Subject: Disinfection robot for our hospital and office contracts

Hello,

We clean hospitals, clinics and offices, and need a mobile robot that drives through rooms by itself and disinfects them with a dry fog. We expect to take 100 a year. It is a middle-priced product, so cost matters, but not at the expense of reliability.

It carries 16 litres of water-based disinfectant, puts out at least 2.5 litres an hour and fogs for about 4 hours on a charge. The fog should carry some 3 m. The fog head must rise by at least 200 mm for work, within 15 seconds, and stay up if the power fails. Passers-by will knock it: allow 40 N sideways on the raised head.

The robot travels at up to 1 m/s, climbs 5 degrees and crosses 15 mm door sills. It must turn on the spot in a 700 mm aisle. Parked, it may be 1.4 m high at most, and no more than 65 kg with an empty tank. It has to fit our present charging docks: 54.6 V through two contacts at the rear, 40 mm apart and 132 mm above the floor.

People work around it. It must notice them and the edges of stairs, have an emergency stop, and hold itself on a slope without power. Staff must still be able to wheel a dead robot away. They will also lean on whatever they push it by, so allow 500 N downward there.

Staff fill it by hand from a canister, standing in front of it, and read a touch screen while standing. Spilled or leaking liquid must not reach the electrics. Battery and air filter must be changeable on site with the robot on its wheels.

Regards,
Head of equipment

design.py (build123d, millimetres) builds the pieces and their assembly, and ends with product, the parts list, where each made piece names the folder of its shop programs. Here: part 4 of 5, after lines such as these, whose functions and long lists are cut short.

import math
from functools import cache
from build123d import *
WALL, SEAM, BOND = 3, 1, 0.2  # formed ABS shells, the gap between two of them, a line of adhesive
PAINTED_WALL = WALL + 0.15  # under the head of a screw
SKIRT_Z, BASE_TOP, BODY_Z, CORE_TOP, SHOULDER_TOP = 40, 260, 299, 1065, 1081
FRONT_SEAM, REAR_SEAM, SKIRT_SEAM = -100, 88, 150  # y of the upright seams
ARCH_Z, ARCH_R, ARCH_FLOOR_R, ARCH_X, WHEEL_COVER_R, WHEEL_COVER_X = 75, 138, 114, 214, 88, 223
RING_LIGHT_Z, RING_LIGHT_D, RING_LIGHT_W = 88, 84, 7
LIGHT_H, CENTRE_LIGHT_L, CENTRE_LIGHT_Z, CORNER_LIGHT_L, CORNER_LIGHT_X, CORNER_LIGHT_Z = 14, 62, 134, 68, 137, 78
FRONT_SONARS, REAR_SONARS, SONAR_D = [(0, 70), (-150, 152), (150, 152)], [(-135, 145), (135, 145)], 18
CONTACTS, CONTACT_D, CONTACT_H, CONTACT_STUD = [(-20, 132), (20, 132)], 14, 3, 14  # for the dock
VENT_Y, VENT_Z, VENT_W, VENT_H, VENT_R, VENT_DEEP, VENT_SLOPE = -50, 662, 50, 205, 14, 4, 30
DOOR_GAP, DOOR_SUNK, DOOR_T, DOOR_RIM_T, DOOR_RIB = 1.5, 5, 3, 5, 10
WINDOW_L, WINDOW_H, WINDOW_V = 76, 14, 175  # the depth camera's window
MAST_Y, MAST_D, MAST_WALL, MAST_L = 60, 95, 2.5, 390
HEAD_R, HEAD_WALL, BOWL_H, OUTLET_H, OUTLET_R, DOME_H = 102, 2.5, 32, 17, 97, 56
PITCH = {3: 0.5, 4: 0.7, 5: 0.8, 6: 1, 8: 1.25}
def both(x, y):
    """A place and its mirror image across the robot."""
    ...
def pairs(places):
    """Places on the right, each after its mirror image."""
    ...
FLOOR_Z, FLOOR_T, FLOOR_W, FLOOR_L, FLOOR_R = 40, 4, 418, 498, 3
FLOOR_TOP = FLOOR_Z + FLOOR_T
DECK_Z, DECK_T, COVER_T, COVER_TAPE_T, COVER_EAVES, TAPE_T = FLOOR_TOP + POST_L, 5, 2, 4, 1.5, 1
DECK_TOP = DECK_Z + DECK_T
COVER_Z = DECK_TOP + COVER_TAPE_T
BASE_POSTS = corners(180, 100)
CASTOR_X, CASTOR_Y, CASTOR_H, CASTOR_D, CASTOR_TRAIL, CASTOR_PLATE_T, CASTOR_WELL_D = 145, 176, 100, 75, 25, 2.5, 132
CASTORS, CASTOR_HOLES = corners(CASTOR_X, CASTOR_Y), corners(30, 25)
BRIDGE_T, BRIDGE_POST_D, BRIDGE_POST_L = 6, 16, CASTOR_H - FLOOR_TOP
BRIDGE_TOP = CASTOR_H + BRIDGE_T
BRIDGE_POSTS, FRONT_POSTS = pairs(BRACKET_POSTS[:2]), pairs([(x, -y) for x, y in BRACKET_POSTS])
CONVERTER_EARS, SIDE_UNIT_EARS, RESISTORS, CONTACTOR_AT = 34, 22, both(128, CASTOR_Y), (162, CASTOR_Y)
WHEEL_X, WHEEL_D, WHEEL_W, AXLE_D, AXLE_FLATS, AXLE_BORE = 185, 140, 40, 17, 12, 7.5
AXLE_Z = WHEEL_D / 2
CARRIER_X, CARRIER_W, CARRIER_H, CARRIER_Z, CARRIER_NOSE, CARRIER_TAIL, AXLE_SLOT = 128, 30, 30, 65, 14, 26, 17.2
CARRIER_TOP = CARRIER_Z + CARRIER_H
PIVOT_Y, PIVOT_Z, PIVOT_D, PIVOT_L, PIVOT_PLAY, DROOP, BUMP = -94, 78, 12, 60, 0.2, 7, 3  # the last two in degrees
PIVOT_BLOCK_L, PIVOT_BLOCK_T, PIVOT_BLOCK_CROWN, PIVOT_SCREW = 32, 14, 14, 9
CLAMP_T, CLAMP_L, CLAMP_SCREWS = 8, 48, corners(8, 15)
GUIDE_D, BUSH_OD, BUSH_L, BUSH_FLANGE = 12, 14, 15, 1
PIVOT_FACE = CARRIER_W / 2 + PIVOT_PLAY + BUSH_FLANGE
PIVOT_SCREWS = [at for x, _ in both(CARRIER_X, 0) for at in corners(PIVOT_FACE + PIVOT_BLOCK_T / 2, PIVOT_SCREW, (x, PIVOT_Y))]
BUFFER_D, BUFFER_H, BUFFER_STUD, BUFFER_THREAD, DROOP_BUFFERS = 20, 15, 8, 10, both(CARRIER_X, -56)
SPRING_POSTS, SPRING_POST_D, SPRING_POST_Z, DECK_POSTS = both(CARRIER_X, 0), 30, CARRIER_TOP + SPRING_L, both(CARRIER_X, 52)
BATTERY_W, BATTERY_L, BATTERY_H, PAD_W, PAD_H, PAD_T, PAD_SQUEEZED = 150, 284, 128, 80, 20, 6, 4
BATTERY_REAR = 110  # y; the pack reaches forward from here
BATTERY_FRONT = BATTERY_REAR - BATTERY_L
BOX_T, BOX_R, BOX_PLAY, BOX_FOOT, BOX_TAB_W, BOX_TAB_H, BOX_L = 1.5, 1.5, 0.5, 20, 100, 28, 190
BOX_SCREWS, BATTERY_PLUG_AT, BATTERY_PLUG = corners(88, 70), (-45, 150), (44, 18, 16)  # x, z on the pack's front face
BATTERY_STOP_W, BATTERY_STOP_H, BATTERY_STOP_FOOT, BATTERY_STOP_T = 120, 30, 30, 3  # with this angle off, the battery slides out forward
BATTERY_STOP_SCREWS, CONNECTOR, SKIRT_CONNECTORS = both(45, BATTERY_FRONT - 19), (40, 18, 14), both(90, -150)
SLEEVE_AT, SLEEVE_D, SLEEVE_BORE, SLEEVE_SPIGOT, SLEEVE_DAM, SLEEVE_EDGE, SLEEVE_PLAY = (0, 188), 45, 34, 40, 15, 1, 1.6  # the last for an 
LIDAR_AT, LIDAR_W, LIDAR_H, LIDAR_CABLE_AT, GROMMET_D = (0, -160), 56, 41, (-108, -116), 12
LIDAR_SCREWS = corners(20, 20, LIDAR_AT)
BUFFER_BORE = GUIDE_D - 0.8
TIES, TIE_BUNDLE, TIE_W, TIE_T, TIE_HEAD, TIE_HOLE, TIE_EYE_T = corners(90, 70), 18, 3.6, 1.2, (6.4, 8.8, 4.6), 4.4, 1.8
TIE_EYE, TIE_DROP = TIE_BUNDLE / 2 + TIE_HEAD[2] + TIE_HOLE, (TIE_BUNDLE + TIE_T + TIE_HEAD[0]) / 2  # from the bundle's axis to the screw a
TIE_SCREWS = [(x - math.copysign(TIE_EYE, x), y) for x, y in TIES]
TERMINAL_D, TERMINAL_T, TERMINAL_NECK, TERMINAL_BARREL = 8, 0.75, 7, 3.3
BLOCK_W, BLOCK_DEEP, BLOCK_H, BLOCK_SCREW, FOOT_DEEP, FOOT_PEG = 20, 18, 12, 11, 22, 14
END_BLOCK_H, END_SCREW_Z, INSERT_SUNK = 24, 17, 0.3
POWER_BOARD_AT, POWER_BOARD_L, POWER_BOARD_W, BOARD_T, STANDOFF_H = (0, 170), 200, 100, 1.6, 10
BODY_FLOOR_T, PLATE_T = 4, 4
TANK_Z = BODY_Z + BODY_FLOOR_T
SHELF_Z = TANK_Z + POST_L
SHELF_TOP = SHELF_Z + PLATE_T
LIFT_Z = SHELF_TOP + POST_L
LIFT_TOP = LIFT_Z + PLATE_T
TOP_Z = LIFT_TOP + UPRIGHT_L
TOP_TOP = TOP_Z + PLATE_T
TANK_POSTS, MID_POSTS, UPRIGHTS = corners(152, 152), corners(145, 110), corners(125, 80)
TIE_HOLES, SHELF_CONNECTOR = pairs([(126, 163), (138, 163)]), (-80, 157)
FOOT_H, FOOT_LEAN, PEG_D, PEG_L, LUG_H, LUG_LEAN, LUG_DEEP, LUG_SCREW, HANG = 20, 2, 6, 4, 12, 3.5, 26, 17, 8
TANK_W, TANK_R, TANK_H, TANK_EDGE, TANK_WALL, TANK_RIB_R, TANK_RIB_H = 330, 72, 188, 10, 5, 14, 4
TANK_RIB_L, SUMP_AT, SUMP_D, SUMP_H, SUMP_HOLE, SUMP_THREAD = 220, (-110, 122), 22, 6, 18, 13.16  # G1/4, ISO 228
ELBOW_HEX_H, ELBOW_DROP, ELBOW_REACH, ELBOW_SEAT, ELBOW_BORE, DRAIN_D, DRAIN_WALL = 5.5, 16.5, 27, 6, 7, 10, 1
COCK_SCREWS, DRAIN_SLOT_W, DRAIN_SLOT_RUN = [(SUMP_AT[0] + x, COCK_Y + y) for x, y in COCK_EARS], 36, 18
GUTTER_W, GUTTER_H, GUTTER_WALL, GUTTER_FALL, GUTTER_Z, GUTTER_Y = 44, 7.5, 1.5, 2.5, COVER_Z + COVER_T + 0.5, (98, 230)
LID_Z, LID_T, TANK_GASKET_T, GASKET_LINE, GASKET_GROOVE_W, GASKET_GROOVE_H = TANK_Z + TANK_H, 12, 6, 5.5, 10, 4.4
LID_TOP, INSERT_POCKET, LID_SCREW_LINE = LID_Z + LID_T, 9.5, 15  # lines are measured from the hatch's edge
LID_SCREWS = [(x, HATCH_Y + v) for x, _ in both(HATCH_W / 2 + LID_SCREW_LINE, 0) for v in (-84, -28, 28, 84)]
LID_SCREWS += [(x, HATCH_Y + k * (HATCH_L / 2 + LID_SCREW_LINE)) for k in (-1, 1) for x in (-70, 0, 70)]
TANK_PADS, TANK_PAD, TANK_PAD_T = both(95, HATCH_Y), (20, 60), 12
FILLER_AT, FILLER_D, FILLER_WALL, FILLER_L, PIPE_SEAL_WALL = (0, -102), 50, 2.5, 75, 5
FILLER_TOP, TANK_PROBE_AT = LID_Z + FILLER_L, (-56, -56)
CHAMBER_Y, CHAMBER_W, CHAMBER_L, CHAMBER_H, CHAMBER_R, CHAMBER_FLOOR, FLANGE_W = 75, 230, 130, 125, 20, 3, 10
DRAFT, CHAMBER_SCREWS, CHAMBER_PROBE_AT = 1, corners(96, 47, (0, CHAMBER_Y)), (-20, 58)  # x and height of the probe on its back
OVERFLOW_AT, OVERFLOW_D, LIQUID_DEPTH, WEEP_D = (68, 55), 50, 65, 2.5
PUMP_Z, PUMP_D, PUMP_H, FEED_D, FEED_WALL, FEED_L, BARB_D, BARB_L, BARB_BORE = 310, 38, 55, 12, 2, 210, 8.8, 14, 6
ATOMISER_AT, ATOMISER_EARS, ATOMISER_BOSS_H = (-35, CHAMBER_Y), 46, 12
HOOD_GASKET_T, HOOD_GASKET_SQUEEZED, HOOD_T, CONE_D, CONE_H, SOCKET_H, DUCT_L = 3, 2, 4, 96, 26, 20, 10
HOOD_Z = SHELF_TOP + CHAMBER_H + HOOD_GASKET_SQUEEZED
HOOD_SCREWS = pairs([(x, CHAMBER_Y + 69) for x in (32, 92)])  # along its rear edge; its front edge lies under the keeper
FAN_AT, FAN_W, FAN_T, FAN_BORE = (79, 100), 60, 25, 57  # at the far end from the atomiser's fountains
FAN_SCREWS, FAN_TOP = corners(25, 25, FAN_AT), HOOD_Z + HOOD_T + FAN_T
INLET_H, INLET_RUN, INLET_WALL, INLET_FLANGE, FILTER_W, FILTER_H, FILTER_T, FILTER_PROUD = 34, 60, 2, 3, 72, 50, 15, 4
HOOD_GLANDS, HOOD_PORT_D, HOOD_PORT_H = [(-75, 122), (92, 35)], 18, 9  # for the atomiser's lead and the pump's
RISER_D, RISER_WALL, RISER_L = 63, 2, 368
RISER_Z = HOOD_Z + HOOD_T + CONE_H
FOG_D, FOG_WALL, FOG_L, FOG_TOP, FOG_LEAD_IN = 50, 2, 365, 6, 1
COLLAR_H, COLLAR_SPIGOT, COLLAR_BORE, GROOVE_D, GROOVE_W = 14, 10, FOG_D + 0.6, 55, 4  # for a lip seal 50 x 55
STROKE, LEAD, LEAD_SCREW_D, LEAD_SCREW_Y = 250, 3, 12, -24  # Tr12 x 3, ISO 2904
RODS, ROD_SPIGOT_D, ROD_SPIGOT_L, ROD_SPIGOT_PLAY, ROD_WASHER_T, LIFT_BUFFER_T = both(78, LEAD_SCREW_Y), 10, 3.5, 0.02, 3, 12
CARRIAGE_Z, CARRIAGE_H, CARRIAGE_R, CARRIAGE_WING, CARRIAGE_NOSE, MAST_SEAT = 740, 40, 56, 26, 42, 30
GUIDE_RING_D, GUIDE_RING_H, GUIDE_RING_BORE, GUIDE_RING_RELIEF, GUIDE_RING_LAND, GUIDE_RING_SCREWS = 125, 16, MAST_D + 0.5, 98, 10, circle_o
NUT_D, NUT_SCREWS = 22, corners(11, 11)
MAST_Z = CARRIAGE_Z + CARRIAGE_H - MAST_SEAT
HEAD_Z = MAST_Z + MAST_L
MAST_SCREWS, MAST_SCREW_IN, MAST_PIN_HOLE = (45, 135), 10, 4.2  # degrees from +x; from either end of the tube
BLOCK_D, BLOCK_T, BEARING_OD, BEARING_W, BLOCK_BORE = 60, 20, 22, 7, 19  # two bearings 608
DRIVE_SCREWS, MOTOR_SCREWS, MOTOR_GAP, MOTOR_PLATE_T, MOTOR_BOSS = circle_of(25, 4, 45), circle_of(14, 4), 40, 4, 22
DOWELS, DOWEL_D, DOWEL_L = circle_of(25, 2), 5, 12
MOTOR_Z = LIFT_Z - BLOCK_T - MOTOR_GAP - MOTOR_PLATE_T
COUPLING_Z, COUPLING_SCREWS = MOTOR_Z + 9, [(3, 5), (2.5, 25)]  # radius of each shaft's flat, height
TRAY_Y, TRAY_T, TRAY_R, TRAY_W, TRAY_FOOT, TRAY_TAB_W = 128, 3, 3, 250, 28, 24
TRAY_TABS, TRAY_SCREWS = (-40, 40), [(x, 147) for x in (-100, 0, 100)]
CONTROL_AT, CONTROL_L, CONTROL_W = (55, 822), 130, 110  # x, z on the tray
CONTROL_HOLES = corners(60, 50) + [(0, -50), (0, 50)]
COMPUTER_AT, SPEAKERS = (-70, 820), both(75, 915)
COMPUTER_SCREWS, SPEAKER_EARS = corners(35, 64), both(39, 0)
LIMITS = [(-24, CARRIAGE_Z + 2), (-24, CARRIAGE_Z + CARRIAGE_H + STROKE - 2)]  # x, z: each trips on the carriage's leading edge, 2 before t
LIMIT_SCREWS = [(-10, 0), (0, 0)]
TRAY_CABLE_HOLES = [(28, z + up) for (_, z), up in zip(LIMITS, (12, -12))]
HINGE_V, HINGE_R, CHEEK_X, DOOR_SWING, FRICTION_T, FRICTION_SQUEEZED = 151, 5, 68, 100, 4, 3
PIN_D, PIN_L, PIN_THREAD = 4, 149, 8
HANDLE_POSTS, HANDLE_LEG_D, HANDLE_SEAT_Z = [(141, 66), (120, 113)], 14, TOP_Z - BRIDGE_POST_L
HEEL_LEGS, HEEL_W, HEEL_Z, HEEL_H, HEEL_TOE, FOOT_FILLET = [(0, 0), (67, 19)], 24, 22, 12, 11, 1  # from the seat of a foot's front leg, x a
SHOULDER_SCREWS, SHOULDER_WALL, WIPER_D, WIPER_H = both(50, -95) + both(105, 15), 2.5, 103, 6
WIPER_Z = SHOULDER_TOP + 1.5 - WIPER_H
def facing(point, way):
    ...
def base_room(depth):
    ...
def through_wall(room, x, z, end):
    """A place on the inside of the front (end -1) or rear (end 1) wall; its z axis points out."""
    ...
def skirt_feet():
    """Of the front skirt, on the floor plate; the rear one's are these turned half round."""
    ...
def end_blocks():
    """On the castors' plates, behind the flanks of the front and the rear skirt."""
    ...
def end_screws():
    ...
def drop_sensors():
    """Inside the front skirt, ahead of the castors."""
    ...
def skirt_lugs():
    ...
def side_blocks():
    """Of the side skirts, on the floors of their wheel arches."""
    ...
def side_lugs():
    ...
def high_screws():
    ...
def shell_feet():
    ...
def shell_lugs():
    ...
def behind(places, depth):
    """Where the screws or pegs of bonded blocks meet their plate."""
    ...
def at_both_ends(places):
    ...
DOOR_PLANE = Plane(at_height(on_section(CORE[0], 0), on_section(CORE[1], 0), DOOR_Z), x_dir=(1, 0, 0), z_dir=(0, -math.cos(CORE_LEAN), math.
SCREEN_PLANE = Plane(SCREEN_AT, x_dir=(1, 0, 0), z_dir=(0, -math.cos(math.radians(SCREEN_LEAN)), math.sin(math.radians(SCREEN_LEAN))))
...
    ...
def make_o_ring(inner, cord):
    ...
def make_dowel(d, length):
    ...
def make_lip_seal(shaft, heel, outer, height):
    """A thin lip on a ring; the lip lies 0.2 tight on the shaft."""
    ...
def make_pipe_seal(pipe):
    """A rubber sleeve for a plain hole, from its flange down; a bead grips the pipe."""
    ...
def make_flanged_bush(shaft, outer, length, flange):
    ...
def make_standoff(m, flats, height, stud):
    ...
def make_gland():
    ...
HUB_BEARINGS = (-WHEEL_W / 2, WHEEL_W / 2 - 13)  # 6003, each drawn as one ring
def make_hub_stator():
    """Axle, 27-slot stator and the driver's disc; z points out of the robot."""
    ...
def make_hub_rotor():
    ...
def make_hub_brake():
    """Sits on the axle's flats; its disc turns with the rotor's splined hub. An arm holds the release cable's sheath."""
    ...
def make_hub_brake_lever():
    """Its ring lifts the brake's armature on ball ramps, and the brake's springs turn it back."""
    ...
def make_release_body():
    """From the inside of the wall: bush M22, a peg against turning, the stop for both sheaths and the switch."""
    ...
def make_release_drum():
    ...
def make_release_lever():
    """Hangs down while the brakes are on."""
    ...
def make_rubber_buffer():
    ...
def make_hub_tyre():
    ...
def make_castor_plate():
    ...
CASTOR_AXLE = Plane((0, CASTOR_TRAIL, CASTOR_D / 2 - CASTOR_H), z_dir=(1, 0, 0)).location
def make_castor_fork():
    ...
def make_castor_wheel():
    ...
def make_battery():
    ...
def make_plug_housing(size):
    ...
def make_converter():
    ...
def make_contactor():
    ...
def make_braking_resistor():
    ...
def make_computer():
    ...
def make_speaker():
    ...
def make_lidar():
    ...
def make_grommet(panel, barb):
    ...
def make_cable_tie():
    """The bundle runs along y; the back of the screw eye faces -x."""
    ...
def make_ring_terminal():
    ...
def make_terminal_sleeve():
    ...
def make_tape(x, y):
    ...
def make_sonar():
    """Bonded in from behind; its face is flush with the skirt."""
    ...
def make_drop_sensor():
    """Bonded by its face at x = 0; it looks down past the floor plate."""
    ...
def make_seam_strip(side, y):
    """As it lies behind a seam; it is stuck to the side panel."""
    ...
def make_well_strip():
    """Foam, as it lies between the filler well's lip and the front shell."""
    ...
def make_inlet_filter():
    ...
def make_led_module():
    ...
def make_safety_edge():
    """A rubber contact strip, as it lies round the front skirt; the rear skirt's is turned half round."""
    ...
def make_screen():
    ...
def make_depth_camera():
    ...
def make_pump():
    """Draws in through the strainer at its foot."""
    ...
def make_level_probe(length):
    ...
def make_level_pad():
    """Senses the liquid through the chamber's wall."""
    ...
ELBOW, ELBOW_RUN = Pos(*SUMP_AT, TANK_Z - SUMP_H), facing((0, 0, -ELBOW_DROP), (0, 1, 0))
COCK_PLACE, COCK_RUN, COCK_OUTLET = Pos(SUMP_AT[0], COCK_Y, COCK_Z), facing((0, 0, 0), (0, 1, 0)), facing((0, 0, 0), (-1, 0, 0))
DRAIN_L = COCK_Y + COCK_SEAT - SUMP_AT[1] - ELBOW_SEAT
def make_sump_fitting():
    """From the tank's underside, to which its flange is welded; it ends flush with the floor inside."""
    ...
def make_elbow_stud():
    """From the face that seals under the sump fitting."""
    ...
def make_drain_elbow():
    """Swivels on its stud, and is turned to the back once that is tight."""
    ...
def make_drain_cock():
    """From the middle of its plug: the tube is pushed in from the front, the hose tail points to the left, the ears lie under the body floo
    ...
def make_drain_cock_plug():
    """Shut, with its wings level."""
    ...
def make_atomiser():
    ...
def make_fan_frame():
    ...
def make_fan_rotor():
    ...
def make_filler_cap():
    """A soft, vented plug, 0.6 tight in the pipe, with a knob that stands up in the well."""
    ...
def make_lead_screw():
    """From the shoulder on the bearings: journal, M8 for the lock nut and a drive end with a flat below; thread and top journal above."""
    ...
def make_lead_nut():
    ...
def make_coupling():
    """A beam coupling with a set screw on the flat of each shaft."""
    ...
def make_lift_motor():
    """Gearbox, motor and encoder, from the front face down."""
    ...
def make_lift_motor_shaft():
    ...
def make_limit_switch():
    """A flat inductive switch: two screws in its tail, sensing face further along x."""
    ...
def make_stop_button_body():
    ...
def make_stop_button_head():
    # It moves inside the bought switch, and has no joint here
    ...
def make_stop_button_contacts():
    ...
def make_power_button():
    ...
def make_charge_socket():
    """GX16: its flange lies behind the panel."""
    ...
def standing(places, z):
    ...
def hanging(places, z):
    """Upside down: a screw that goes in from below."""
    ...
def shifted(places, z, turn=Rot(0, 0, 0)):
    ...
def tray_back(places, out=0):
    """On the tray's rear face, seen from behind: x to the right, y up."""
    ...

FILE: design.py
def copy_places():
    """The places of every piece that has several copies or a slanted seat, by name."""
    over, half_round, door = Rot(180, 0, 0), Rot(0, 0, 180), DOOR_PLANE.location
    bridge_posts, handle_posts, legs = BRIDGE_POSTS + FRONT_POSTS, pairs(HANDLE_POSTS), pairs(HANDLE_SCREWS)
    arms, pivots = both(CARRIER_X, 0), [Location(Plane((x, y, PIVOT_Z), x_dir=(0, 1, 0), z_dir=(1, 0, 0))) for x, y in both(CARRIER_X, PIVOT_Y)]
    sides = [half_round, Location()]
    hubs = [side * Location(Plane((WHEEL_X, 0, AXLE_Z), x_dir=(0, 1, 0), z_dir=(1, 0, 0))) for side in sides]
    castors = standing(CASTORS, CASTOR_H)
    blocks, high = [place * Pos(-BLOCK_SCREW, 0, 0) * over for place in side_blocks() + well_blocks() + end_blocks()], high_screws()
    release, limit_screws = shifted([release_place()], -0.1), [Pos(x, y, 4) for x, y in LIMIT_SCREWS]
    clamp_z, back = AXLE_Z - AXLE_FLATS / 2 - CLAMP_T, -DOOR_SUNK - DOOR_T
    stop, button, socket = (place for place, _ in panel_holes())
    contacts = [through_wall(base_room(WALL), *at, 1) for at in CONTACTS]
    studs = [Location(Plane(place.position, x_dir=(0, 0, 1), z_dir=-Plane(place).z_dir)) for place in contacts]
    mast, drive = Pos(0, MAST_Y, 0), about_lead_screw(DRIVE_SCREWS)
    corner_turn = Pos(0, 0, 2 * CORNER_LIGHT_Z) * Rot(0, 180, 0)
    limits = [Location(Plane((x, TRAY_Y, z), x_dir=(1, 0, 0), z_dir=(0, -1, 0))) for x, z in LIMITS]
    return {
        "Castor bracket": [half_round * Pos(0, 0, CASTOR_H), Pos(0, 0, BRIDGE_TOP) * over],
        "Bridge post": standing(bridge_posts, FLOOR_TOP) + standing(handle_posts, HANDLE_SEAT_Z),
        "Frame post": standing(BASE_POSTS, FLOOR_TOP) + standing(TANK_POSTS, TANK_Z) + standing(MID_POSTS, SHELF_TOP) + standing(DECK_POSTS, FLOOR_TOP),
        "Castor plate": castors,
        "Castor fork": castors,
        "Castor wheel": [place * CASTOR_AXLE for place in castors],
        "Castor screw": hanging(castor_screws(CASTORS), CASTOR_H - CASTOR_PLATE_T),
        "Floor screw": hanging(bridge_posts + PIVOT_SCREWS, FLOOR_Z),
        "Bridge screw": standing(bridge_posts, BRIDGE_TOP),
        "Deck screw": standing(SPRING_POSTS, DECK_TOP),
        "Post screw": hanging(BASE_POSTS, FLOOR_Z) + hanging(TANK_POSTS, BODY_Z) + hanging(MID_POSTS, SHELF_Z) + standing(TANK_POSTS, SHELF_TOP)
        + hanging(UPRIGHTS, LIFT_Z) + standing(MID_POSTS, LIFT_TOP) + standing(UPRIGHTS, TOP_TOP) + hanging(DECK_POSTS, FLOOR_Z) + standing(DECK_POSTS, DECK_TOP),
        "Wheel carrier": standing(arms, CARRIER_Z),
        "Axle clamp": standing(arms, clamp_z),
        "Clamp screw": hanging([(x + u, v) for x, _ in arms for u, v in CLAMP_SCREWS], clamp_z),
        "Pivot pin": pivots,
        "Pivot screw": standing(both(CARRIER_X, PIVOT_Y), CARRIER_TOP),
        "Pivot block": [pivot * Pos(0, 0, z) for pivot in pivots for z in (-PIVOT_FACE - PIVOT_BLOCK_T, PIVOT_FACE)],
        "Carrier bush": [pivot * seat for pivot in pivots for seat in (Pos(0, 0, -PIVOT_FACE), Pos(0, 0, PIVOT_FACE) * over)],
        "Hub motor stator": hubs,
        "Hub motor rotor": hubs,
        "Hub motor tyre": hubs,
        "Hub motor brake": hubs,
        "Hub motor brake lever": hubs,
        "Hub motor bearing": [hub * Pos(0, 0, z) for hub in hubs for z in HUB_BEARINGS],
        "Spring post": standing(SPRING_POSTS, SPRING_POST_Z),
        "Suspension spring": standing(SPRING_POSTS, CARRIER_TOP),
        "Rubber buffer": standing(DROOP_BUFFERS, FLOOR_TOP) + standing(SPRING_POSTS, CARRIER_TOP),
        "Lift buffer": standing(RODS, LIFT_TOP) + standing(RODS, TOP_Z - LIFT_BUFFER_T),
        "Battery box screw": standing(BOX_SCREWS, FLOOR_TOP + BOX_T),
        "Battery stop screw": standing(BATTERY_STOP_SCREWS, FLOOR_TOP + BATTERY_STOP_T),
        "Line connector": shifted(hanging(SKIRT_CONNECTORS, DECK_Z), 0, Rot(0, 0, 90)) + standing([SHELF_CONNECTOR], SHELF_TOP),
        "Braking resistor": standing(RESISTORS, BRIDGE_TOP),
        "Converter screw": standing(ears(CASTORS[:2], CONVERTER_EARS), BRIDGE_TOP + 3),
        "Unit screw": standing(SIDE_UNIT_SCREWS, BRIDGE_TOP + 3),
        "Computer screw": tray_back(on_tray([COMPUTER_AT], COMPUTER_SCREWS), 3),
        "Cable tie": [Location(Plane((x, y, DECK_Z - TIE_DROP), x_dir=(0, 0, -1), z_dir=(x, 0, 0))) for x, y in TIES],
        "Tie screw": hanging(TIE_SCREWS, DECK_Z - TIE_EYE_T),
        "Tray grommet": [facing((x, TRAY_Y, z), (0, 1, 0)) for x, z in TRAY_CABLE_HOLES],
        "Guide ring screw": standing(about_mast(GUIDE_RING_SCREWS), TOP_TOP + GUIDE_RING_H),
        "Pin nut": [door * HINGE * turn * Pos(0, 0, CHEEK_X) * Rot(0, 0, 30) for turn in (over, Location())],
        "Board standoff": standing(POWER_BOARD_SCREWS, BRIDGE_TOP) + tray_back(on_tray([CONTROL_AT], CONTROL_HOLES)),
        "Board screw": standing(POWER_BOARD_SCREWS, BRIDGE_TOP + STANDOFF_H + BOARD_T) + tray_back(on_tray([CONTROL_AT], CONTROL_HOLES), STANDOFF_H + BOARD_T),
        "Lidar screw": hanging(LIDAR_SCREWS, DECK_Z),
        "Gap spacer": standing(BASE_POSTS, DECK_TOP),
        "Body bolt": standing(BASE_POSTS, TANK_Z),
        "Side skirt": sides[::-1],
        "Safety edge": sides[::-1],
        "Ring light": [side * facing((WHEEL_COVER_X, 0, RING_LIGHT_Z), (1, 0, 0)) for side in sides[::-1]],
        "Fixing block": side_blocks() + well_blocks(),
        "End block": end_blocks(),
        "End insert": shifted(end_screws(), -INSERT_SUNK),
        "End screw": shifted(end_screws(), PAINTED_WALL),
        "Skirt foot": at_both_ends(skirt_feet()),
        "Skirt lug": at_both_ends(skirt_lugs()),
        "Side lug": at_both_ends(side_lugs()),
        "Block insert": blocks,
        "Block screw": [place * Pos(0, 0, BRIDGE_T if abs(place.position.Z - BRIDGE_TOP) < 1 else PLATE_T) for place in blocks],
        "Lug insert": standing(high, DECK_Z),
        "Skirt screw": standing(high, DECK_TOP),
        "Corner lens": [corner_turn, Location()],
        "LED module": [lens_back(*at) for at, _ in LIGHTS] + [door * Pos(0, -83, back - 2) * over],
        "Sonar": [through_wall(base_room(WALL), *at, end) for spots, end in ((FRONT_SONARS, -1), (REAR_SONARS, 1)) for at in spots],
        "Drop sensor": at_both_ends(drop_sensors()),
        "Charging contact": shifted(contacts, WALL),
        "Contact nut": studs + shifted(studs, 4.7 + TERMINAL_T),
        "Ring terminal": shifted(studs, 4.7),
        "Terminal sleeve": shifted(studs, 4.7),
        "Lid screw": standing(LID_SCREWS, LID_TOP),
        "Lid insert": standing(LID_SCREWS, LID_Z),
        "Cock screw": standing(COCK_SCREWS, TANK_Z),
        "Tank pad": standing(TANK_PADS, LID_TOP),
        "Pipe seal": standing(LID_HOLES, LID_TOP),
        "Hose clip": [Pos(*OVERFLOW_AT, z) for z in (FEED_Z + 2, FEED_Z + FEED_L - 8)],
        "Hood insert": standing(HOOD_SCREWS, SHELF_TOP + CHAMBER_H),
        "Cable gland": standing(HOOD_GLANDS, HOOD_Z + HOOD_PORT_H),
        "Chamber screw": hanging(CHAMBER_SCREWS, SHELF_Z),
        "Atomiser screw": standing(ATOMISER_SCREWS, SHELF_TOP + CHAMBER_FLOOR + ATOMISER_BOSS_H + 3),
        "Hood screw": standing(HOOD_SCREWS, HOOD_Z + HOOD_T),
        "Fan screw": standing(FAN_SCREWS, FAN_TOP + INLET_FLANGE),
        "Upright": standing(UPRIGHTS, LIFT_TOP),
        "Guide rod": standing(RODS, LIFT_TOP),
        "Hatch boss": shifted(service_screws(), -BOND),
        "Hatch insert": shifted(service_screws(), -BOND),
        "Hatch screw": shifted(service_screws(), WALL + PAINTED_WALL),
        "Rod washer": hanging(RODS, LIFT_Z) + standing(RODS, TOP_TOP),
        "Rod screw": hanging(RODS, LIFT_Z - ROD_WASHER_T) + standing(RODS, TOP_TOP + ROD_WASHER_T),
        "Dowel": standing(about_lead_screw(DOWELS), LIFT_TOP - DOWEL_L),
        "Bearing inner ring": [Pos(0, LEAD_SCREW_Y, LIFT_Z - k * BEARING_W) for k in (1, 2)],
        "Bearing outer ring": [Pos(0, LEAD_SCREW_Y, LIFT_Z - k * BEARING_W) for k in (1, 2)],
        "Drive screw": standing(drive, LIFT_TOP) + hanging(drive, MOTOR_Z),
        "Motor standoff": hanging(drive, LIFT_Z - BLOCK_T),
        "Coupling screw": [facing((flat + 8, LEAD_SCREW_Y, COUPLING_Z + z), (1, 0, 0)) for flat, z in COUPLING_SCREWS],
        "Motor screw": standing(about_lead_screw(MOTOR_SCREWS), MOTOR_Z + MOTOR_PLATE_T),
        "Carriage bush": hanging(RODS, CARRIAGE_Z),
        "Nut screw": standing(about_lead_screw(NUT_SCREWS), CARRIAGE_Z + CARRIAGE_H),
        "Mast screw": [mast * place for place in mast_screws(MAST_Z + MAST_SCREW_IN, CARRIAGE_R)],
        "Plug screw": [mast * place for place in mast_screws(HEAD_Z - MAST_SCREW_IN, MAST_D / 2)],
        "Head screw": [mast * place for place in hanging(HEAD_SCREWS, HEAD_Z + BOWL_H - 4)],
        "Nozzle": [Pos(0, MAST_Y, HEAD_Z + BOWL_H + OUTLET_H) * place for place in nozzle_places()],
        "Limit switch": limits,
        "Limit switch screw": [place * screw for place in limits for screw in limit_screws],
        "Tray screw": standing(TRAY_SCREWS, LIFT_TOP + TRAY_T),
        "Speaker": tray_back(SPEAKERS),
        "Speaker screw": tray_back(on_tray(SPEAKERS, SPEAKER_EARS), 3),
        "Camera screw": shifted([CAMERA * place for place in camera_back()], 3),
        "Friction ring": [door * HINGE * Pos(0, 0, z) for z in (-BARREL - (FRICTION_SQUEEZED + FRICTION_T) / 2, BARREL + (FRICTION_SQUEEZED - FRICTION_T) / 2)],
        "Shell foot": shell_feet(),
        "Shell lug": shell_lugs(),
        "Lug screw": standing(behind(shell_lugs(), LUG_SCREW), TOP_TOP + 6),
        "Vent tape": [vent_place(side) * Pos(x, 0, WALL - VENT_DEEP - BOND) for side in (-1, 1) for x in (-15, 15)],
        "Side vent": [vent_place(-1), vent_place(1)],
        "Neck screw": shifted(neck_screws(), -0.03, over),
        "Handle bracket": [Pos(0, 0, HANDLE_SEAT_Z) * Rot(0, 180, 0), Pos(0, 0, HANDLE_SEAT_Z - BRIDGE_T)],
        "Bracket screw": standing(handle_posts, TOP_TOP) + hanging(handle_posts, HANDLE_SEAT_Z - BRIDGE_T),
        "Handle screw": standing(legs, HANDLE_SEAT_Z + HEEL_Z + HEEL_H),
        "Shoulder screw": standing(SHOULDER_SCREWS, TOP_TOP + 4),
        "Stop button body": shifted([stop], WALL),
        "Stop button head": shifted([stop], WALL),
        "Stop button contacts": shifted([stop], WALL),
        "Stop button nut": shifted([stop], 0, over),
        "Power button": shifted([button], WALL),
        "Power button nut": shifted([button], -0.15, over),
        "Charge socket": [socket],
        "Charge socket nut": shifted([socket], WALL),
        "Release body": release,
        "Release drum": release,
        "Release lever": release,
        "Release nut": shifted([release_place()], WALL),
    }


if __name__ == "__main__":
    PLACES = copy_places()
    DOOR, HEAD = DOOR_PLANE.location, Pos(0, MAST_Y, HEAD_Z)

    def copies(name, piece):
        return [place * piece for place in PLACES[name]]

    assembly = Compound(children=[
        Pos(0, 0, FLOOR_Z) * make_floor_plate(),  # Floor plate-1
        Pos(0, 0, CASTOR_H) * make_castor_bridge(),  # Castor bridge-1
        *copies("Castor bracket", make_castor_bracket()),  # Castor bracket
        *copies("Bridge post", make_bridge_post()),  # Bridge post
        *copies("Frame post", make_frame_post()),  # Frame post
        *copies("Castor plate", make_castor_plate()),  # Castor plate
        *copies("Castor fork", make_castor_fork()),  # Castor fork
        *copies("Castor wheel", make_castor_wheel()),  # Castor wheel
        *copies("Castor screw", make_button_screw(6, 8)),  # Castor screw
        *copies("Floor screw", make_button_screw(6, 16)),  # Floor screw
        *copies("Bridge screw", make_button_screw(6, 16)),  # Bridge screw
        *copies("Deck screw", make_button_screw(6, 16)),  # Deck screw
        *copies("Post screw", make_button_screw(8, 20)),  # Post screw
        *copies("Wheel carrier", make_wheel_carrier()),  # Wheel carrier
        *copies("Axle clamp", make_axle_clamp()),  # Axle clamp
        *copies("Clamp screw", make_cap_screw(6, 20)),  # Clamp screw
        *copies("Pivot pin", make_pivot_pin()),  # Pivot pin
        *copies("Pivot screw", make_set_screw(6, 12)),  # Pivot screw
        *copies("Pivot block", make_pivot_block()),  # Pivot block
        *copies("Carrier bush", make_flanged_bush(PIVOT_D, BUSH_OD, BUSH_L, 20)),  # Carrier bush
        *copies("Hub motor stator", make_hub_stator()),  # Hub motor stator
        *copies("Hub motor rotor", make_hub_rotor()),  # Hub motor rotor
        *copies("Hub motor tyre", make_hub_tyre()),  # Hub motor tyre
        *copies("Hub motor brake", make_hub_brake()),  # Hub motor brake
        *copies("Hub motor brake lever", make_hub_brake_lever()),  # Hub motor brake lever
        *copies("Hub motor bearing", make_ring(AXLE_D + 0.04, 35, 10)),  # Hub motor bearing
        *copies("Spring post", make_spring_post()),  # Spring post
        *copies("Suspension spring", make_suspension_spring()),  # Suspension spring
        *copies("Rubber buffer", make_rubber_buffer()),  # Rubber buffer
        Pos(0, BATTERY_REAR - BATTERY_L / 2, FLOOR_TOP) * make_battery(),  # Battery-1
        Pos(BATTERY_PLUG_AT[0], BATTERY_FRONT, BATTERY_PLUG_AT[1]) * Rot(90, 0, 0) * make_plug_housing(BATTERY_PLUG),  # Battery plug-1
        Pos(0, BATTERY_FRONT, FLOOR_TOP) * make_battery_stop(),  # Battery stop-1
        *copies("Battery stop screw", make_thumb_screw(8)),  # Battery stop screw
        Pos(0, BOX_REAR, FLOOR_TOP + BOX_H - BOX_TAB_H / 2 - 1) * Rot(90, 0, 0) * make_battery_pad(),  # Battery pad-1
        Pos(0, 0, FLOOR_TOP) * make_battery_box(),  # Battery box-1
        *copies("Battery box screw", make_button_screw(4, 6)),  # Battery box screw
        Pos(*CASTORS[0], BRIDGE_TOP) * make_converter(),  # Converter 12 V-1
        Pos(*CASTORS[1], BRIDGE_TOP) * make_converter(),  # Converter 24 V-1
        *copies("Converter screw", make_button_screw(4, 8)),  # Converter screw
        Pos(*CONTACTOR_AT, BRIDGE_TOP) * make_contactor(),  # Contactor-1
        *copies("Braking resistor", make_braking_resistor()),  # Braking resistor
        *copies("Unit screw", make_button_screw(4, 8)),  # Unit screw
        *copies("Board standoff", make_standoff(3, 5.5, STANDOFF_H, 6)),  # Board standoff
        Pos(*POWER_BOARD_AT, BRIDGE_TOP + STANDOFF_H) * make_power_board(),  # Power board-1
        *copies("Board screw", make_button_screw(3, 6)),  # Board screw
        Pos(0, 0, DECK_Z) * make_deck(),  # Deck-1
        Pos(*LIDAR_AT, DECK_TOP) * make_lidar(),  # Lidar-1
        *copies("Lidar screw", make_button_screw(3, 10)),  # Lidar screw
        Pos(*LIDAR_CABLE_AT, DECK_Z) * make_grommet(DECK_T, 0.7),  # Grommet-1
        *copies("Cable tie", make_cable_tie()),  # Cable tie
        *copies("Tie screw", make_button_screw(4, 6)),  # Tie screw
        *copies("Line connector", make_plug_housing(CONNECTOR)),  # Line connector
        Pos(0, 0, DECK_TOP) * make_cover_tape(),  # Cover tape-1
        Pos(0, 0, COVER_Z) * make_base_top_cover(),  # Base top cover-1
        *copies("Gap spacer", make_gap_spacer()),  # Gap spacer
        Pos(*SLEEVE_AT, DECK_TOP) * make_cable_sleeve(),  # Cable sleeve-1
        Pos(*SLEEVE_AT, DECK_TOP + SLEEVE_PLAY / 2) * make_o_ring(SLEEVE_SPIGOT, 2),  # Deck seal-1
        Pos(*SLEEVE_AT, BODY_Z - SLEEVE_PLAY / 2) * make_o_ring(SLEEVE_SPIGOT, 2),  # Sleeve seal-1
        *copies("Side skirt", make_side_skirt()),  # Side skirt
        *copies("Ring light", make_ring(RING_LIGHT_D - 2 * RING_LIGHT_W, RING_LIGHT_D, 2.2)),  # Ring light
        Location() * make_front_skirt(),  # Front skirt-1
        Location() * make_rear_skirt(),  # Rear skirt-1
        *copies("Fixing block", make_fixing_block()),  # Fixing block
        *copies("End block", make_end_block()),  # End block
        *copies("End insert", make_insert(4, 8)),  # End insert
        *copies("End screw", make_button_screw(4, 12)),  # End screw
        *copies("Skirt foot", make_skirt_foot()),  # Skirt foot
        *copies("Skirt lug", make_skirt_lug()),  # Skirt lug
        *copies("Side lug", make_side_lug()),  # Side lug
        *copies("Block insert", make_insert(4, 8)),  # Block insert
        *copies("Lug insert", make_insert(4, 8)),  # Lug insert
        *copies("Skirt screw", make_button_screw(4, 12)),  # Skirt screw
        *copies("Block screw", make_button_screw(4, 12)),  # Block screw
        Location() * make_centre_lens(),  # Centre lens-1
        *copies("Corner lens", make_corner_lens()),  # Corner lens
        *copies("LED module", make_led_module()),  # LED module
        *copies("Sonar", make_sonar()),  # Sonar
        *copies("Drop sensor", make_drop_sensor()),  # Drop sensor
        *copies("Safety edge", make_safety_edge()),  # Safety edge
        *copies("Charging contact", make_charging_contact()),  # Charging contact
        *copies("Contact nut", make_nut(5, 8, 4.7)),  # Contact nut
        *copies("Ring terminal", make_ring_terminal()),  # Ring terminal
        *copies("Terminal sleeve", make_terminal_sleeve()),  # Terminal sleeve
        Pos(0, 0, BODY_Z) * make_body_floor(),  # Body floor-1
        *copies("Body bolt", make_cap_screw(8, 70)),  # Body bolt
        Pos(0, 0, TANK_Z) * make_tray_kerb(),  # Tray kerb-1
        Pos(0, 0, TANK_Z) * make_tank(),  # Tank-1
        Pos(*SUMP_AT, TANK_Z) * make_sump_fitting(),  # Sump fitting-1
        ELBOW * make_elbow_stud(),  # Drain elbow stud-1
        ELBOW * make_drain_elbow(),  # Drain elbow-1
        ELBOW * ELBOW_RUN * Pos(0, 0, ELBOW_SEAT) * tube(DRAIN_D, DRAIN_WALL, DRAIN_L),  # Drain tube-1
        COCK_PLACE * make_drain_cock(),  # Drain cock-1
        COCK_PLACE * make_drain_cock_plug(),  # Drain cock plug-1
        Pos(SUMP_AT[0], 0, GUTTER_Z) * make_drain_gutter(),  # Drain gutter-1
        *copies("Cock screw", make_tapping_screw(16)),  # Cock screw
        Pos(0, 0, LID_Z + GASKET_GROOVE_H - TANK_GASKET_T) * make_tank_gasket(),  # Tank gasket-1
        Pos(0, 0, LID_Z) * make_tank_lid(),  # Tank lid-1
        *copies("Lid insert", make_insert(4, 8)),  # Lid insert
        *copies("Lid screw", make_button_screw(4, 20)),  # Lid screw
        *copies("Pipe seal", make_pipe_seal(FILLER_D)),  # Pipe seal
        *copies("Tank pad", make_tank_pad()),  # Tank pad
        Pos(0, 0, SHELF_Z) * make_shelf(),  # Shelf-1
        Pos(*FILLER_AT, LID_Z) * make_filler_pipe(),  # Filler pipe-1
        Pos(*FILLER_AT, FILLER_TOP) * make_filler_cap(),  # Filler cap-1
        Pos(*TANK_PROBE_AT, LID_TOP) * make_level_probe(190),  # Tank level probe-1
        *copies("Cable gland", make_gland()),  # Cable gland
        Pos(0, 0, SHELF_TOP) * make_mist_chamber(),  # Mist chamber-1
        *copies("Chamber screw", make_tapping_screw(13)),  # Chamber screw
        *copies("Hood insert", make_insert(4, 8)),  # Hood insert
        Pos(*OVERFLOW_AT, SHELF_TOP + BRIM) * make_feed_spout(),  # Feed spout-1
        Pos(*OVERFLOW_AT, FEED_Z) * tube(FEED_D, FEED_WALL, FEED_L),  # Feed hose-1
        *copies("Hose clip", make_ring(FEED_D - 0.4, FEED_D + 1, 6)),  # Hose clip
        Pos(*OVERFLOW_AT, PUMP_Z) * make_pump(),  # Pump-1
        Pos(*ATOMISER_AT, SHELF_TOP + CHAMBER_FLOOR) * make_atomiser(),  # Atomiser-1
        *copies("Atomiser screw", make_tapping_screw(13)),  # Atomiser screw
        Pos(0, 0, SHELF_TOP + CHAMBER_H) * make_hood_gasket(),  # Hood gasket-1
        Pos(0, 0, HOOD_Z) * make_hood(),  # Hood-1
        Pos(0, CHAMBER_Y - CHAMBER_L / 2 - FLANGE_W, SHELF_TOP + CHAMBER_H) * make_hood_keeper(),  # Hood keeper-1
        *copies("Hood screw", make_thumb_screw(12)),  # Hood screw

        CHAMBER_PROBE * Pos(0, 0, BOND / 2) * make_level_pad(),  # Chamber level probe-1
        Pos(*FAN_AT, HOOD_Z + HOOD_T) * make_fan_frame(),  # Fan frame-1
        Pos(*FAN_AT, HOOD_Z + HOOD_T) * make_fan_rotor(),  # Fan rotor-1
        Location() * make_inlet_duct(),  # Inlet duct-1
        inlet_place() * Pos(0, 0, 1 - FILTER_T) * make_inlet_filter(),  # Inlet filter-1
        *copies("Fan screw", make_tapping_screw(38)),  # Fan screw
        Pos(0, MAST_Y, RISER_Z + SOCKET_H) * make_pipe_seal(RISER_D),  # Riser seal-1
        Pos(0, MAST_Y, RISER_Z) * make_riser(),  # Riser-1
        Pos(0, MAST_Y, RISER_Z + RISER_L) * make_riser_collar(),  # Riser collar-1
        Pos(0, MAST_Y, RISER_Z + RISER_L + (COLLAR_H - GROOVE_W) / 2) * make_lip_seal(FOG_D, GROOVE_D - 2.4, GROOVE_D + 0.4, GROOVE_W - 0.2),  # Fog seal-1
        Pos(0, 0, LIFT_Z) * make_lift_plate(),  # Lift plate-1
        *copies("Upright", make_upright()),  # Upright
        *copies("Guide rod", make_guide_rod()),  # Guide rod
        *copies("Lift buffer", make_ring(BUFFER_BORE, 20, LIFT_BUFFER_T)),  # Lift buffer
        *copies("Rod washer", make_ring(6.4, 17, ROD_WASHER_T)),  # Rod washer
        *copies("Rod screw", make_button_screw(6, 16)),  # Rod screw
        Pos(0, LEAD_SCREW_Y, LIFT_Z - BLOCK_T) * make_bearing_block(),  # Bearing block-1
        *copies("Dowel", make_dowel(DOWEL_D, DOWEL_L)),  # Dowel
        *copies("Bearing inner ring", make_ring(8, 12.5, BEARING_W)),  # Bearing inner ring
        *copies("Bearing outer ring", make_ring(12.7, BEARING_OD, BEARING_W)),  # Bearing outer ring
        Pos(0, LEAD_SCREW_Y, LIFT_Z) * make_lead_screw(),  # Lead screw-1
        Pos(0, LEAD_SCREW_Y, LIFT_Z - 2 * BEARING_W) * Rot(180, 0, 0) * make_lock_nut(8, 13, 6.8, 9.2),  # Bearing nut-1
        Pos(0, LEAD_SCREW_Y, COUPLING_Z) * make_coupling(),  # Coupling-1
        *copies("Coupling screw", make_set_screw(4, 8)),  # Coupling screw
        Pos(0, LEAD_SCREW_Y, MOTOR_Z) * make_motor_plate(),  # Motor plate-1
        Pos(0, LEAD_SCREW_Y, MOTOR_Z) * make_lift_motor(),  # Lift motor-1
        Pos(0, LEAD_SCREW_Y, MOTOR_Z) * make_lift_motor_shaft(),  # Lift motor shaft-1
        *copies("Motor screw", make_button_screw(3, 10)),  # Motor screw
        *copies("Motor standoff", make_standoff(4, 7, MOTOR_GAP, 8)),  # Motor standoff
        *copies("Drive screw", make_button_screw(4, 12)),  # Drive screw
        Pos(0, LEAD_SCREW_Y, CARRIAGE_Z) * make_lead_nut(),  # Lead nut-1
        Pos(0, MAST_Y, CARRIAGE_Z) * make_carriage(),  # Carriage-1
        *copies("Carriage bush", make_flanged_bush(GUIDE_D, BUSH_OD, BUSH_L, 20)),  # Carriage bush
        *copies("Nut screw", make_cap_screw(4, 45)),  # Nut screw
        Pos(0, MAST_Y, MAST_Z) * make_mast(),  # Mast-1
        *copies("Mast screw", make_button_screw(4, 12)),  # Mast screw
        Pos(0, TRAY_Y, LIFT_TOP) * make_electronics_tray(),  # Electronics tray-1
        *copies("Tray screw", make_button_screw(4, 8)),  # Tray screw
        *copies("Tray grommet", make_grommet(TRAY_T, 2)),  # Tray grommet
        *copies("Limit switch", make_limit_switch()),  # Limit switch
        *copies("Limit switch screw", make_button_screw(3, 8)),  # Limit switch screw
        tray_back([CONTROL_AT], STANDOFF_H)[0] * make_control_board(),  # Control board-1
        tray_back([COMPUTER_AT])[0] * make_computer(),  # Computer-1
        *copies("Computer screw", make_button_screw(3, 6)),  # Computer screw
        *copies("Speaker", make_speaker()),  # Speaker
        *copies("Speaker screw", make_button_screw(3, 6)),  # Speaker screw
        Location() * make_filler_well(),  # Filler well-1
        Location() * make_well_strip(),  # Well strip-1
        Location() * make_brow(),  # Brow-1
        CAMERA * make_depth_camera(),  # Depth camera-1
        *copies("Camera screw", make_button_screw(3, 6)),  # Camera screw
        DOOR * Pos(0, WINDOW_V, -DOOR_SUNK - DOOR_T) * make_camera_window(),  # Camera window-1
        DOOR * make_door(),  # Door-1
        DOOR * Pos(0, 0, -DOOR_SUNK - DOOR_T) * make_door_lens(),  # Door lens-1
        DOOR * HINGE * Pos(0, 0, -PIN_L / 2) * make_door_pin(),  # Door pin-1
        *copies("Friction ring", make_ring(PIN_D, 2 * HINGE_R, FRICTION_T)),  # Friction ring
        *copies("Pin nut", make_lock_nut(4, 7, 3.2, 5)),  # Pin nut
        Pos(0, 0, TOP_Z) * make_top_plate(),  # Top plate-1
        Pos(0, MAST_Y, TOP_TOP) * make_guide_ring(),  # Guide ring-1
        *copies("Guide ring screw", make_button_screw(4, 20)),  # Guide ring screw
        Pos(0, LEAD_SCREW_Y, TOP_TOP) * make_flanged_bush(8, 10, 7.5, 15),  # Lead screw bush-1
        Location() * make_front_shell(),  # Front shell-1
        Location() * make_left_side_panel(),  # Left side panel-1
        Location() * make_right_side_panel(),  # Right side panel-1
        Location() * make_rear_shell(),  # Rear shell-1
        Location() * make_service_hatch(),  # Service hatch-1
        *copies("Hatch boss", make_hatch_boss()),  # Hatch boss
        *copies("Hatch insert", make_insert(4, 8)),  # Hatch insert
        *copies("Hatch screw", make_button_screw(4, 12)),  # Hatch screw
        Location() * make_seam_strip(-1, FRONT_SEAM),  # Left front strip-1
        Location() * make_seam_strip(-1, REAR_SEAM),  # Left rear strip-1
        Location() * make_seam_strip(1, FRONT_SEAM),  # Right front strip-1
        Location() * make_seam_strip(1, REAR_SEAM),  # Right rear strip-1
        *copies("Shell foot", make_shell_foot()),  # Shell foot
        *copies("Shell lug", make_shell_lug()),  # Shell lug
        *copies("Lug screw", make_button_screw(4, 12)),  # Lug screw
        *copies("Vent tape", make_tape(4, 160)),  # Vent tape
        *copies("Side vent", make_side_vent()),  # Side vent
        Location() * make_screen_housing(),  # Screen housing-1
        SCREEN_PLANE.location * make_screen(),  # Screen-1
        *copies("Neck screw", make_tapping_screw(13)),  # Neck screw
        HANDLE_PLANE.location * make_handle(),  # Handle-1
        LEFT_FOOT * make_left_handle_foot(),  # Left handle foot-1
        RIGHT_FOOT * make_right_handle_foot(),  # Right handle foot-1
        *copies("Handle bracket", make_handle_bracket()),  # Handle bracket
        *copies("Bracket screw", make_button_screw(6, 16)),  # Bracket screw
        *copies("Handle screw", make_button_screw(6, 40)),  # Handle screw
        *copies("Stop button body", make_stop_button_body()),  # Stop button body
        *copies("Stop button head", make_stop_button_head()),  # Stop button head
        *copies("Stop button nut", make_ring(22, 29, 6)),  # Stop button nut
        *copies("Stop button contacts", make_stop_button_contacts()),  # Stop button contacts
        *copies("Power button", make_power_button()),  # Power button
        *copies("Power button nut", make_nut(19, 22, 3)),  # Power button nut
        *copies("Charge socket", make_charge_socket()),  # Charge socket
        *copies("Charge socket nut", make_nut(16, 18, 2)),  # Charge socket nut
        *copies("Release body", make_release_body()),  # Release body
        *copies("Release drum", make_release_drum()),  # Release drum
        *copies("Release nut", make_nut(22, 27, 4)),  # Release nut
        *copies("Release lever", make_release_lever()),  # Release lever
        Location() * make_shoulder_cover(),  # Shoulder cover-1
        *copies("Shoulder screw", make_button_screw(4, 8)),  # Shoulder screw
        Pos(0, MAST_Y, WIPER_Z) * make_lip_seal(MAST_D, WIPER_D - 4, WIPER_D, WIPER_H),  # Mast wiper-1
        HEAD * make_head_bowl(),  # Head bowl-1
        HEAD * Pos(0, 0, -FOG_TOP - FOG_L) * make_fog_tube(),  # Fog tube-1
        HEAD * Pos(0, 0, BOWL_H) * make_outlet_ring(),  # Outlet ring-1
        HEAD * Pos(0, 0, BOWL_H + OUTLET_H) * make_head_dome(),  # Head dome-1
        *copies("Nozzle", make_nozzle()),  # Nozzle
        *copies("Head screw", make_tapping_screw(32)),  # Head screw
        *copies("Plug screw", make_tapping_screw(13)),  # Plug screw
    ])

    # ============================================================ pieces

    SILVER, BLACK, CYAN = "#c3cad8 paint", "black paint", "#19e0e6 plastic"
    STEEL, SHEET_ALU, BAR_ALU, STAINLESS = "mild steel S235", "aluminium 5052-H32", "aluminium 6061-T6", "stainless steel 303"

    def made(material, finish, *names):
        return {name: {"folder": name.lower().replace(" ", "_"), "material": material, "finish": finish} for name in names}

    def stock(size, *names, **more):
        return {name: {"bought": size, **more} for name in names}

    def unit(name, finish, material, grams, *threads):
        return {"bought": name, "finish": finish, "material": material, "grams": grams, **({"threads": list(threads)} if threads else {})}

    def thread(male, d, z0, z1, at=(0, 0), pitch=None):
        return {"male": male, "d": d, "pitch": pitch or PITCH[d], "from": [*at, z0], "to": [*at, z1]}

    HUB = ("servo hub motor 140 x 40, 48 V, 5.5 A, 8.5 N m, 25.5 N m peak, 300 rpm, with driver (enable, forward-limit and reverse-limit inputs) and magnetic encoder, IP65, "
        "and spring-applied brake 4 N m, 24 V 10 W, 2 W held, with release lever for a cable")
    RELEASE = "quarter-turn brake release lever for a 22.3 hole, latching at both ends, with two Bowden cables and switch 24 V 1 A"
    BATTERY = "lithium-ion battery 48 V 31 Ah, with protection board, thermistor, handle and one keyed angle plug for output, switch input and separate charge port"
    DRAIN_ELBOW = "push-in elbow G1/4, 10 mm tube, swivelling, PP with EPDM seals"
    COCK = "angle stop cock with two ears, push-in 10, bore 8, hose tail 12"
    CASTOR = "swivel castor, top plate 77 x 67, 75 x 25 polyurethane, 25 trail, 75 kg"
    LIFT_MOTOR = "planetary gear motor 36 mm, 24 V, 1 A, 10:1, 500 rpm, 0.3 N m, Hall encoder, suppressed"
    LEAD_SCREW = "lead screw Tr12 x 3, stainless, machined ends, with flanged bronze nut"
    STOP = "emergency stop switch for a 22.3 hole, red mushroom 40, turn to reset, two NC contacts 6 A"
    BUTTON = "on-off push switch for a 19 hole, stainless, 5 A"
    SOCKET = "charger socket GX16, 2 poles, 7 A"
    TERMINAL = "crimp ring terminal M5, red, 0.5-1.5 mm2"
    FAN = "axial fan 60 x 60 x 25 with brushless motor, 24 V, 2 W, 38 m3/h, IP55"
    BUSH = unit("flanged plain bush 12 x 14 x 15, flange 20, plastic", "dark grey plastic", "filled pa6 with solid lubricant", 1.1)
    SEAM_STRIPS = [f"{side} {end} strip" for side in ("Left", "Right") for end in ("front", "rear")]
    A4 = {"material": "stainless steel 316", "finish": "stainless steel"}
    # Screws that go into metal are set with medium thread lock, except where they clamp ABS.
    PIECES = {
        **made(STEEL, BLACK, "Floor plate", "Castor bridge", "Castor bracket", "Handle bracket"),
        **made("structural steel S355", BLACK, "Body floor"),
        **made("structural steel S355", "zinc steel", "Axle clamp"),
        **made("galvanised steel DX51D", "zinc steel", "Battery box"),
        **made(SHEET_ALU, "aluminium", "Deck", "Shelf", "Lift plate", "Top plate", "Motor plate", "Electronics tray", "Battery stop"),
        **made(BAR_ALU, "aluminium", "Bridge post", "Frame post", "Upright", "Wheel carrier", "Pivot block", "Spring post", "Bearing block", "Carriage"),
        **made(BAR_ALU, BLACK, "Gap spacer"),
        **made("aluminium 6063-T6", "anodised aluminium", "Mast"),
        **made(STAINLESS, "stainless steel", "Guide rod", "Pivot pin"),
        **made("stainless steel 304", "stainless steel", "Door pin"),
        **made("spring steel", "blackened steel", "Suspension spring"),
        **made("brass C360", "nickel", "Charging contact"),
        **made("acetal (POM)", "black plastic", "Cable sleeve", "Guide ring"),
        **made("ABS", SILVER, "Front skirt", "Rear skirt", "Side skirt", "Front shell", "Rear shell", "Left side panel", "Right side panel", "Service hatch"),
        **made("ABS", "black plastic", "Base top cover"),
        **made("PA12", SILVER, "Shoulder cover", "Door", "Brow", "Head bowl", "Head dome"),
        **made("PA12", "black plastic", "Screen housing", "Side vent", "Outlet ring", "Nozzle", "Fixing block", "Skirt lug", "Side lug", "Feed spout", "Shell foot",
            "Shell lug", "Inlet duct", "End block", "Skirt foot", "Hatch boss", "Hood keeper"),
        **made("PA12", BLACK, "Filler well", "Drain gutter"),
        **made("ABS", "white plastic", "Mist chamber", "Hood"),
        **made("aluminium 6063-T6", SILVER, "Handle"),
        **made("aluminium A356", SILVER, "Left handle foot", "Right handle foot"),
        **made("resin", CYAN, "Centre lens", "Corner lens", "Door lens"),
        **made("acrylic", "black plastic", "Camera window"),  # passes infrared
        **made("HDPE", "white plastic", "Tank"),
        **made("PVC", "grey plastic", "Tank lid", "Filler pipe", "Riser", "Riser collar", "Fog tube"),
        **made("foam", "black foam", "Battery pad", "Tank gasket", "Tank pad", "Hood gasket", "Tray kerb", "Cover tape"),  # soft closed-cell EPDM
        **made("FR4", "green", "Power board", "Control board"),
        **stock("ISO7380 M8x20", "Post screw"),
        **stock("ISO7380 M6x16", "Floor screw", "Bridge screw", "Deck screw", "Rod screw", "Bracket screw"),
        **stock("ISO7380 M6x8", "Castor screw"),
        **stock("ISO7380 M4x20", "Guide ring screw"),
        **stock("ISO7380 M4x12", "Block screw", "Skirt screw", "Drive screw", "Mast screw", "Lug screw"),
        **stock("ISO7380 M4x8", "Converter screw", "Unit screw", "Tray screw", "Shoulder screw"),
        **stock("ISO7380 M4x6", "Battery box screw", "Tie screw"),
        **stock("ISO7380 M3x10", "Lidar screw", "Motor screw"),
        **stock("ISO7380 M3x6", "Board screw", "Speaker screw", "Computer screw", "Camera screw"),
        **stock("ISO7380 M3x8", "Limit switch screw"),
        **stock("ISO4762 M8x70", "Body bolt"),
        **stock("ISO7380 M6x40", "Handle screw", **A4),
        **stock("ISO4762 M6x20", "Clamp screw"),
        **stock("ISO4762 M4x45", "Nut screw"),
        **stock("ISO7380 M4x20", "Lid screw", **A4),
        **stock("ISO7380 M4x12", "Hatch screw", "End screw", **A4),
        **stock("TAPPING 3.5x13", "Chamber screw", "Atomiser screw", "Neck screw", "Plug screw", **A4),
        **stock("TAPPING 3.5x16", "Cock screw", **A4),
        **stock("TAPPING 3.5x32", "Head screw", **A4),
        **stock("TAPPING 3.5x38", "Fan screw", **A4),
        **stock("ISO2338 5x12", "Dowel"),
        **stock("ISO4032 M5", "Contact nut"),
        **stock("ISO10511 M8", "Bearing nut"),
        **stock("ISO10511 M4", "Pin nut"),
        **stock("INSERT M4x8", "Block insert", "Lug insert", "End insert", "Hood insert", "Hatch insert"),
        **stock("INSERT M4x8", "Lid insert", **A4),
        **stock("BEARING 608", "Bearing inner ring", "Bearing outer ring"),
        **stock("ORING 40x2", "Sleeve seal", "Deck seal", material="rubber EPDM"),
        **stock("ISO4026 M4x8", "Coupling screw"),
        **stock("ISO4026 M6x12", "Pivot screw"),
        **stock("GLAND M12", "Cable gland"),
        "Castor plate": unit(CASTOR, "zinc steel", "zinc steel", 153),
        "Castor fork": unit(CASTOR, "zinc steel", "zinc steel", 194),
        "Castor wheel": unit(CASTOR, "dark grey plastic", "polyurethane on nylon", 87),
        "Hub motor stator": unit(HUB, "steel", "steel and copper", 1450),
        "Hub motor rotor": unit(HUB, BLACK, "aluminium, steel and magnets", 1050),
        "Hub motor tyre": unit(HUB, "black rubber", "polyurethane", 210),
        "Hub motor brake": unit(HUB, "zinc steel", "steel and copper", 560),
        "Hub motor brake lever": unit(HUB, "zinc steel", "steel", 35),
        "Hub motor bearing": unit(HUB, "steel", "bearing steel", 39),
        "Carrier bush": BUSH,
        "Carriage bush": BUSH,
        "Lead screw bush": unit("flanged plain bush 8 x 10 x 7.5, flange 15, plastic", "dark grey plastic", "filled pa6 with solid lubricant", 0.5),
        "Rubber buffer": unit("rubber bump stop 20 x 15, 70 Shore, stud M6 x 8", "black rubber", "rubber NBR", 11, thread(True, 6, 0, -BUFFER_STUD)),
        "Lift buffer": unit("rubber buffer ring 20 x 12 for a 12 rod", "black rubber", "rubber NBR", 3),
        "Friction ring": unit("rubber ring 4 x 10 x 4, 70 Shore", "black rubber", "rubber EPDM", 0.3),
        "Battery": unit(BATTERY, "blue plastic", "cells in a plastic case", 9050),
        "Battery plug": unit(BATTERY, "black plastic", "pa66 and copper", 25),
        "Battery stop screw": unit("knurled thumb screw M4 x 8, with collar, head 16 x 9.5", "stainless steel", STAINLESS, 8.6, thread(True, 4, 0, -8)),
        "Hood screw": unit("knurled thumb screw M4 x 12, with collar, head 16 x 9.5", "stainless steel", "stainless steel 316", 9, thread(True, 4, 0, -12)),
        "Line connector": unit("sealed in-line connector pair, 6 poles, 8 A, in a self-adhesive clip", "black plastic", "pa66 and copper", 14),
        "Release body": unit(RELEASE, "zinc steel", "zinc alloy", 100, thread(True, 22, 0, 10, pitch=1.5)),
        "Release drum": unit(RELEASE, "zinc steel", "steel", 42),
        "Release nut": unit(RELEASE, "nickel", "brass", 8, thread(False, 22, 0, 4, pitch=1.5)),
        "Release lever": unit(RELEASE, "red plastic", "pa6", 14),
        "Converter 12 V": unit("DC-DC converter 48 V to 12 V, 10 A", "aluminium", "aluminium", 280),
        "Converter 24 V": unit("DC-DC converter 48 V to 24 V, 5 A", "aluminium", "aluminium", 280),
        "Contactor": unit("DC contactor 60 V 50 A, coil 24 V 4 W", "black plastic", "pbt and copper", 150),
        "Braking resistor": unit("braking resistor 10 ohm 50 W, aluminium case", "brass", "aluminium", 35),
        "Board standoff": unit("brass pillar M3, 10 high, stud 6", "brass", "brass", 2, thread(True, 3, 0, -6), thread(False, 3, STANDOFF_H, STANDOFF_H - 7)),
        "Motor standoff": unit("brass pillar M4, 40 high, stud 8", "brass", "brass", 14, thread(True, 4, 0, -8), thread(False, 4, MOTOR_GAP, MOTOR_GAP - 9)),
        "Lidar": unit("lidar scanner 360 degrees, 25 m, class 1, 5 V 2 W, USB", "black plastic", "pc", 115,
            *[thread(False, 3, 0, 7, (x - LIDAR_AT[0], y - LIDAR_AT[1])) for x, y in LIDAR_SCREWS]),
        "Grommet": {**unit("split rubber grommet for a 12 mm hole, 12 x 8, 5 mm panel", "black rubber", "rubber EPDM", 1.2), "flexible": True},
        "Tray grommet": {**unit("rubber grommet for a 12 mm hole, 12 x 8, 3 mm panel", "black rubber", "rubber EPDM", 1), "flexible": True},
        "Cable tie": unit("nylon cable tie with M4 screw eye, 3.6 wide, closed to 18", "white plastic", "pa66", 0.8),
        "Ring terminal": unit(TERMINAL, "tin", "copper, tinned", 0.5),
        "Terminal sleeve": unit(TERMINAL, "red plastic", "pvc", 0.1),
        "Rod washer": unit("heavy washer DIN 7349 M6, 17 x 3, stainless A2", "stainless steel", "stainless steel 304", 4.6),
        **dict.fromkeys(SEAM_STRIPS, {**unit("self-adhesive PVC strip 20 x 1.5, cut to length", "black plastic", "PVC", 30), "flexible": True}),
        "Well strip": unit("self-adhesive closed-cell EPDM foam strip 7 x 6, 630 long", "black foam", "foam", 4),
        "Inlet filter": unit("washable filter foam 73 x 51 x 15, 20 pores an inch", "black foam", "foam", 2),
        "Vent tape": unit("double-sided foam tape 4 x 1, 160 long", "black foam", "foam", 0.4),
        "Sonar": unit("ultrasonic range sensor 18 mm, 5 V, RS485", SILVER, "pbt", 12),
        "Drop sensor": unit("time-of-flight floor sensor 20 x 12 x 16, 10 to 300 mm, 5 V, RS485", "black plastic", "pc", 6),
        "Safety edge": unit("safety edge contact strip 17 x 9, normally closed, 24 V, self-adhesive", "#c3cad8 plastic", "rubber EPDM", 75),
        "Ring light": unit("LED ring light 84 mm, cyan, 24 V 1 W", CYAN, "pc", 8),
        "LED module": unit("LED module 36 x 11, cyan, 24 V 0.7 W", "white plastic", "pc", 3),
        "Filler cap": unit("vented rubber filler plug for a 45 mm bore, with pull knob", "blue rubber", "rubber EPDM", 26),
        "Pipe seal": unit("push-in pipe seal for a 50 pipe in a 60 hole, EPDM", "black rubber", "rubber EPDM", 16),
        "Riser seal": unit("push-in pipe seal for a 63 pipe in a 73 socket, EPDM", "black rubber", "rubber EPDM", 20),
        "Fog seal": unit("lip seal 50 x 55 x 4, EPDM, PTFE-coated lip", "black rubber", "rubber EPDM", 1.5),
        "Tank level probe": unit("capacitive level sensor 8 x 190, M12 with face seal, 24 V, output 0 to 10 V", "white plastic", "PP", 30, thread(True, 12, 0, -9, pitch=1.5)),
        "Chamber level probe": unit("self-adhesive capacitive level sensor 30 x 20, 24 V, NPN", "white plastic", "ABS", 8),
        "Sump fitting": unit("spin-weld tank fitting G1/4, flange 30", "white plastic", "HDPE", 3, thread(False, SUMP_THREAD, -SUMP_H, TANK_WALL, pitch=1.337)),
        "Drain elbow stud": unit(DRAIN_ELBOW, "grey plastic", "PP", 2, thread(True, SUMP_THREAD, 0, 7, pitch=1.337)),
        "Drain elbow": unit(DRAIN_ELBOW, "grey plastic", "PP", 7),
        "Drain tube": unit(f"polyethylene tube 10 x 8, {DRAIN_L} long", "white plastic", "HDPE", 2.4),
        "Drain cock": unit(COCK, "grey plastic", "PP", 13),
        "Drain cock plug": unit(COCK, "blue plastic", "PP", 4),
        "Feed hose": unit("silicone hose 8 x 12, 210 long", "white rubber", "silicone", 15),
        "Hose clip": unit("stepless ear clip for a 12 hose", "stainless steel", "stainless steel 316", 1.3),
        "Pump": unit("submersible brushless pump 24 V 5 W, 200 l/h, with strainer and hose tail", "black plastic", "PVC and copper", 85),
        "Atomiser": unit("ultrasonic atomiser, 6 discs, 1.7 MHz, 48 V 180 W, 3 l/h, with enable input and dry-run cut-out", "stainless steel", "stainless steel 316",
            900),
        "Fan frame": unit(FAN, "black plastic", "pbt", 38),
        "Fan rotor": unit(FAN, "dark grey plastic", "pbt", 26),
        "Lead screw": unit(LEAD_SCREW, "stainless steel", "stainless steel 304", 250, thread(True, 8, -2 * BEARING_W + 1, -24.5)),
        "Lead nut": unit(LEAD_SCREW, "bronze", "phosphor bronze", 110, *[thread(False, 4, 0, -6, at) for at in NUT_SCREWS]),
        "Coupling": unit("beam coupling 25 x 30, bores 8 and 6", "aluminium", "aluminium", 30,
            *[{**thread(False, 4, 0, 0), "from": [12.5, 0, z], "to": [flat + 1, 0, z]} for flat, z in COUPLING_SCREWS]),
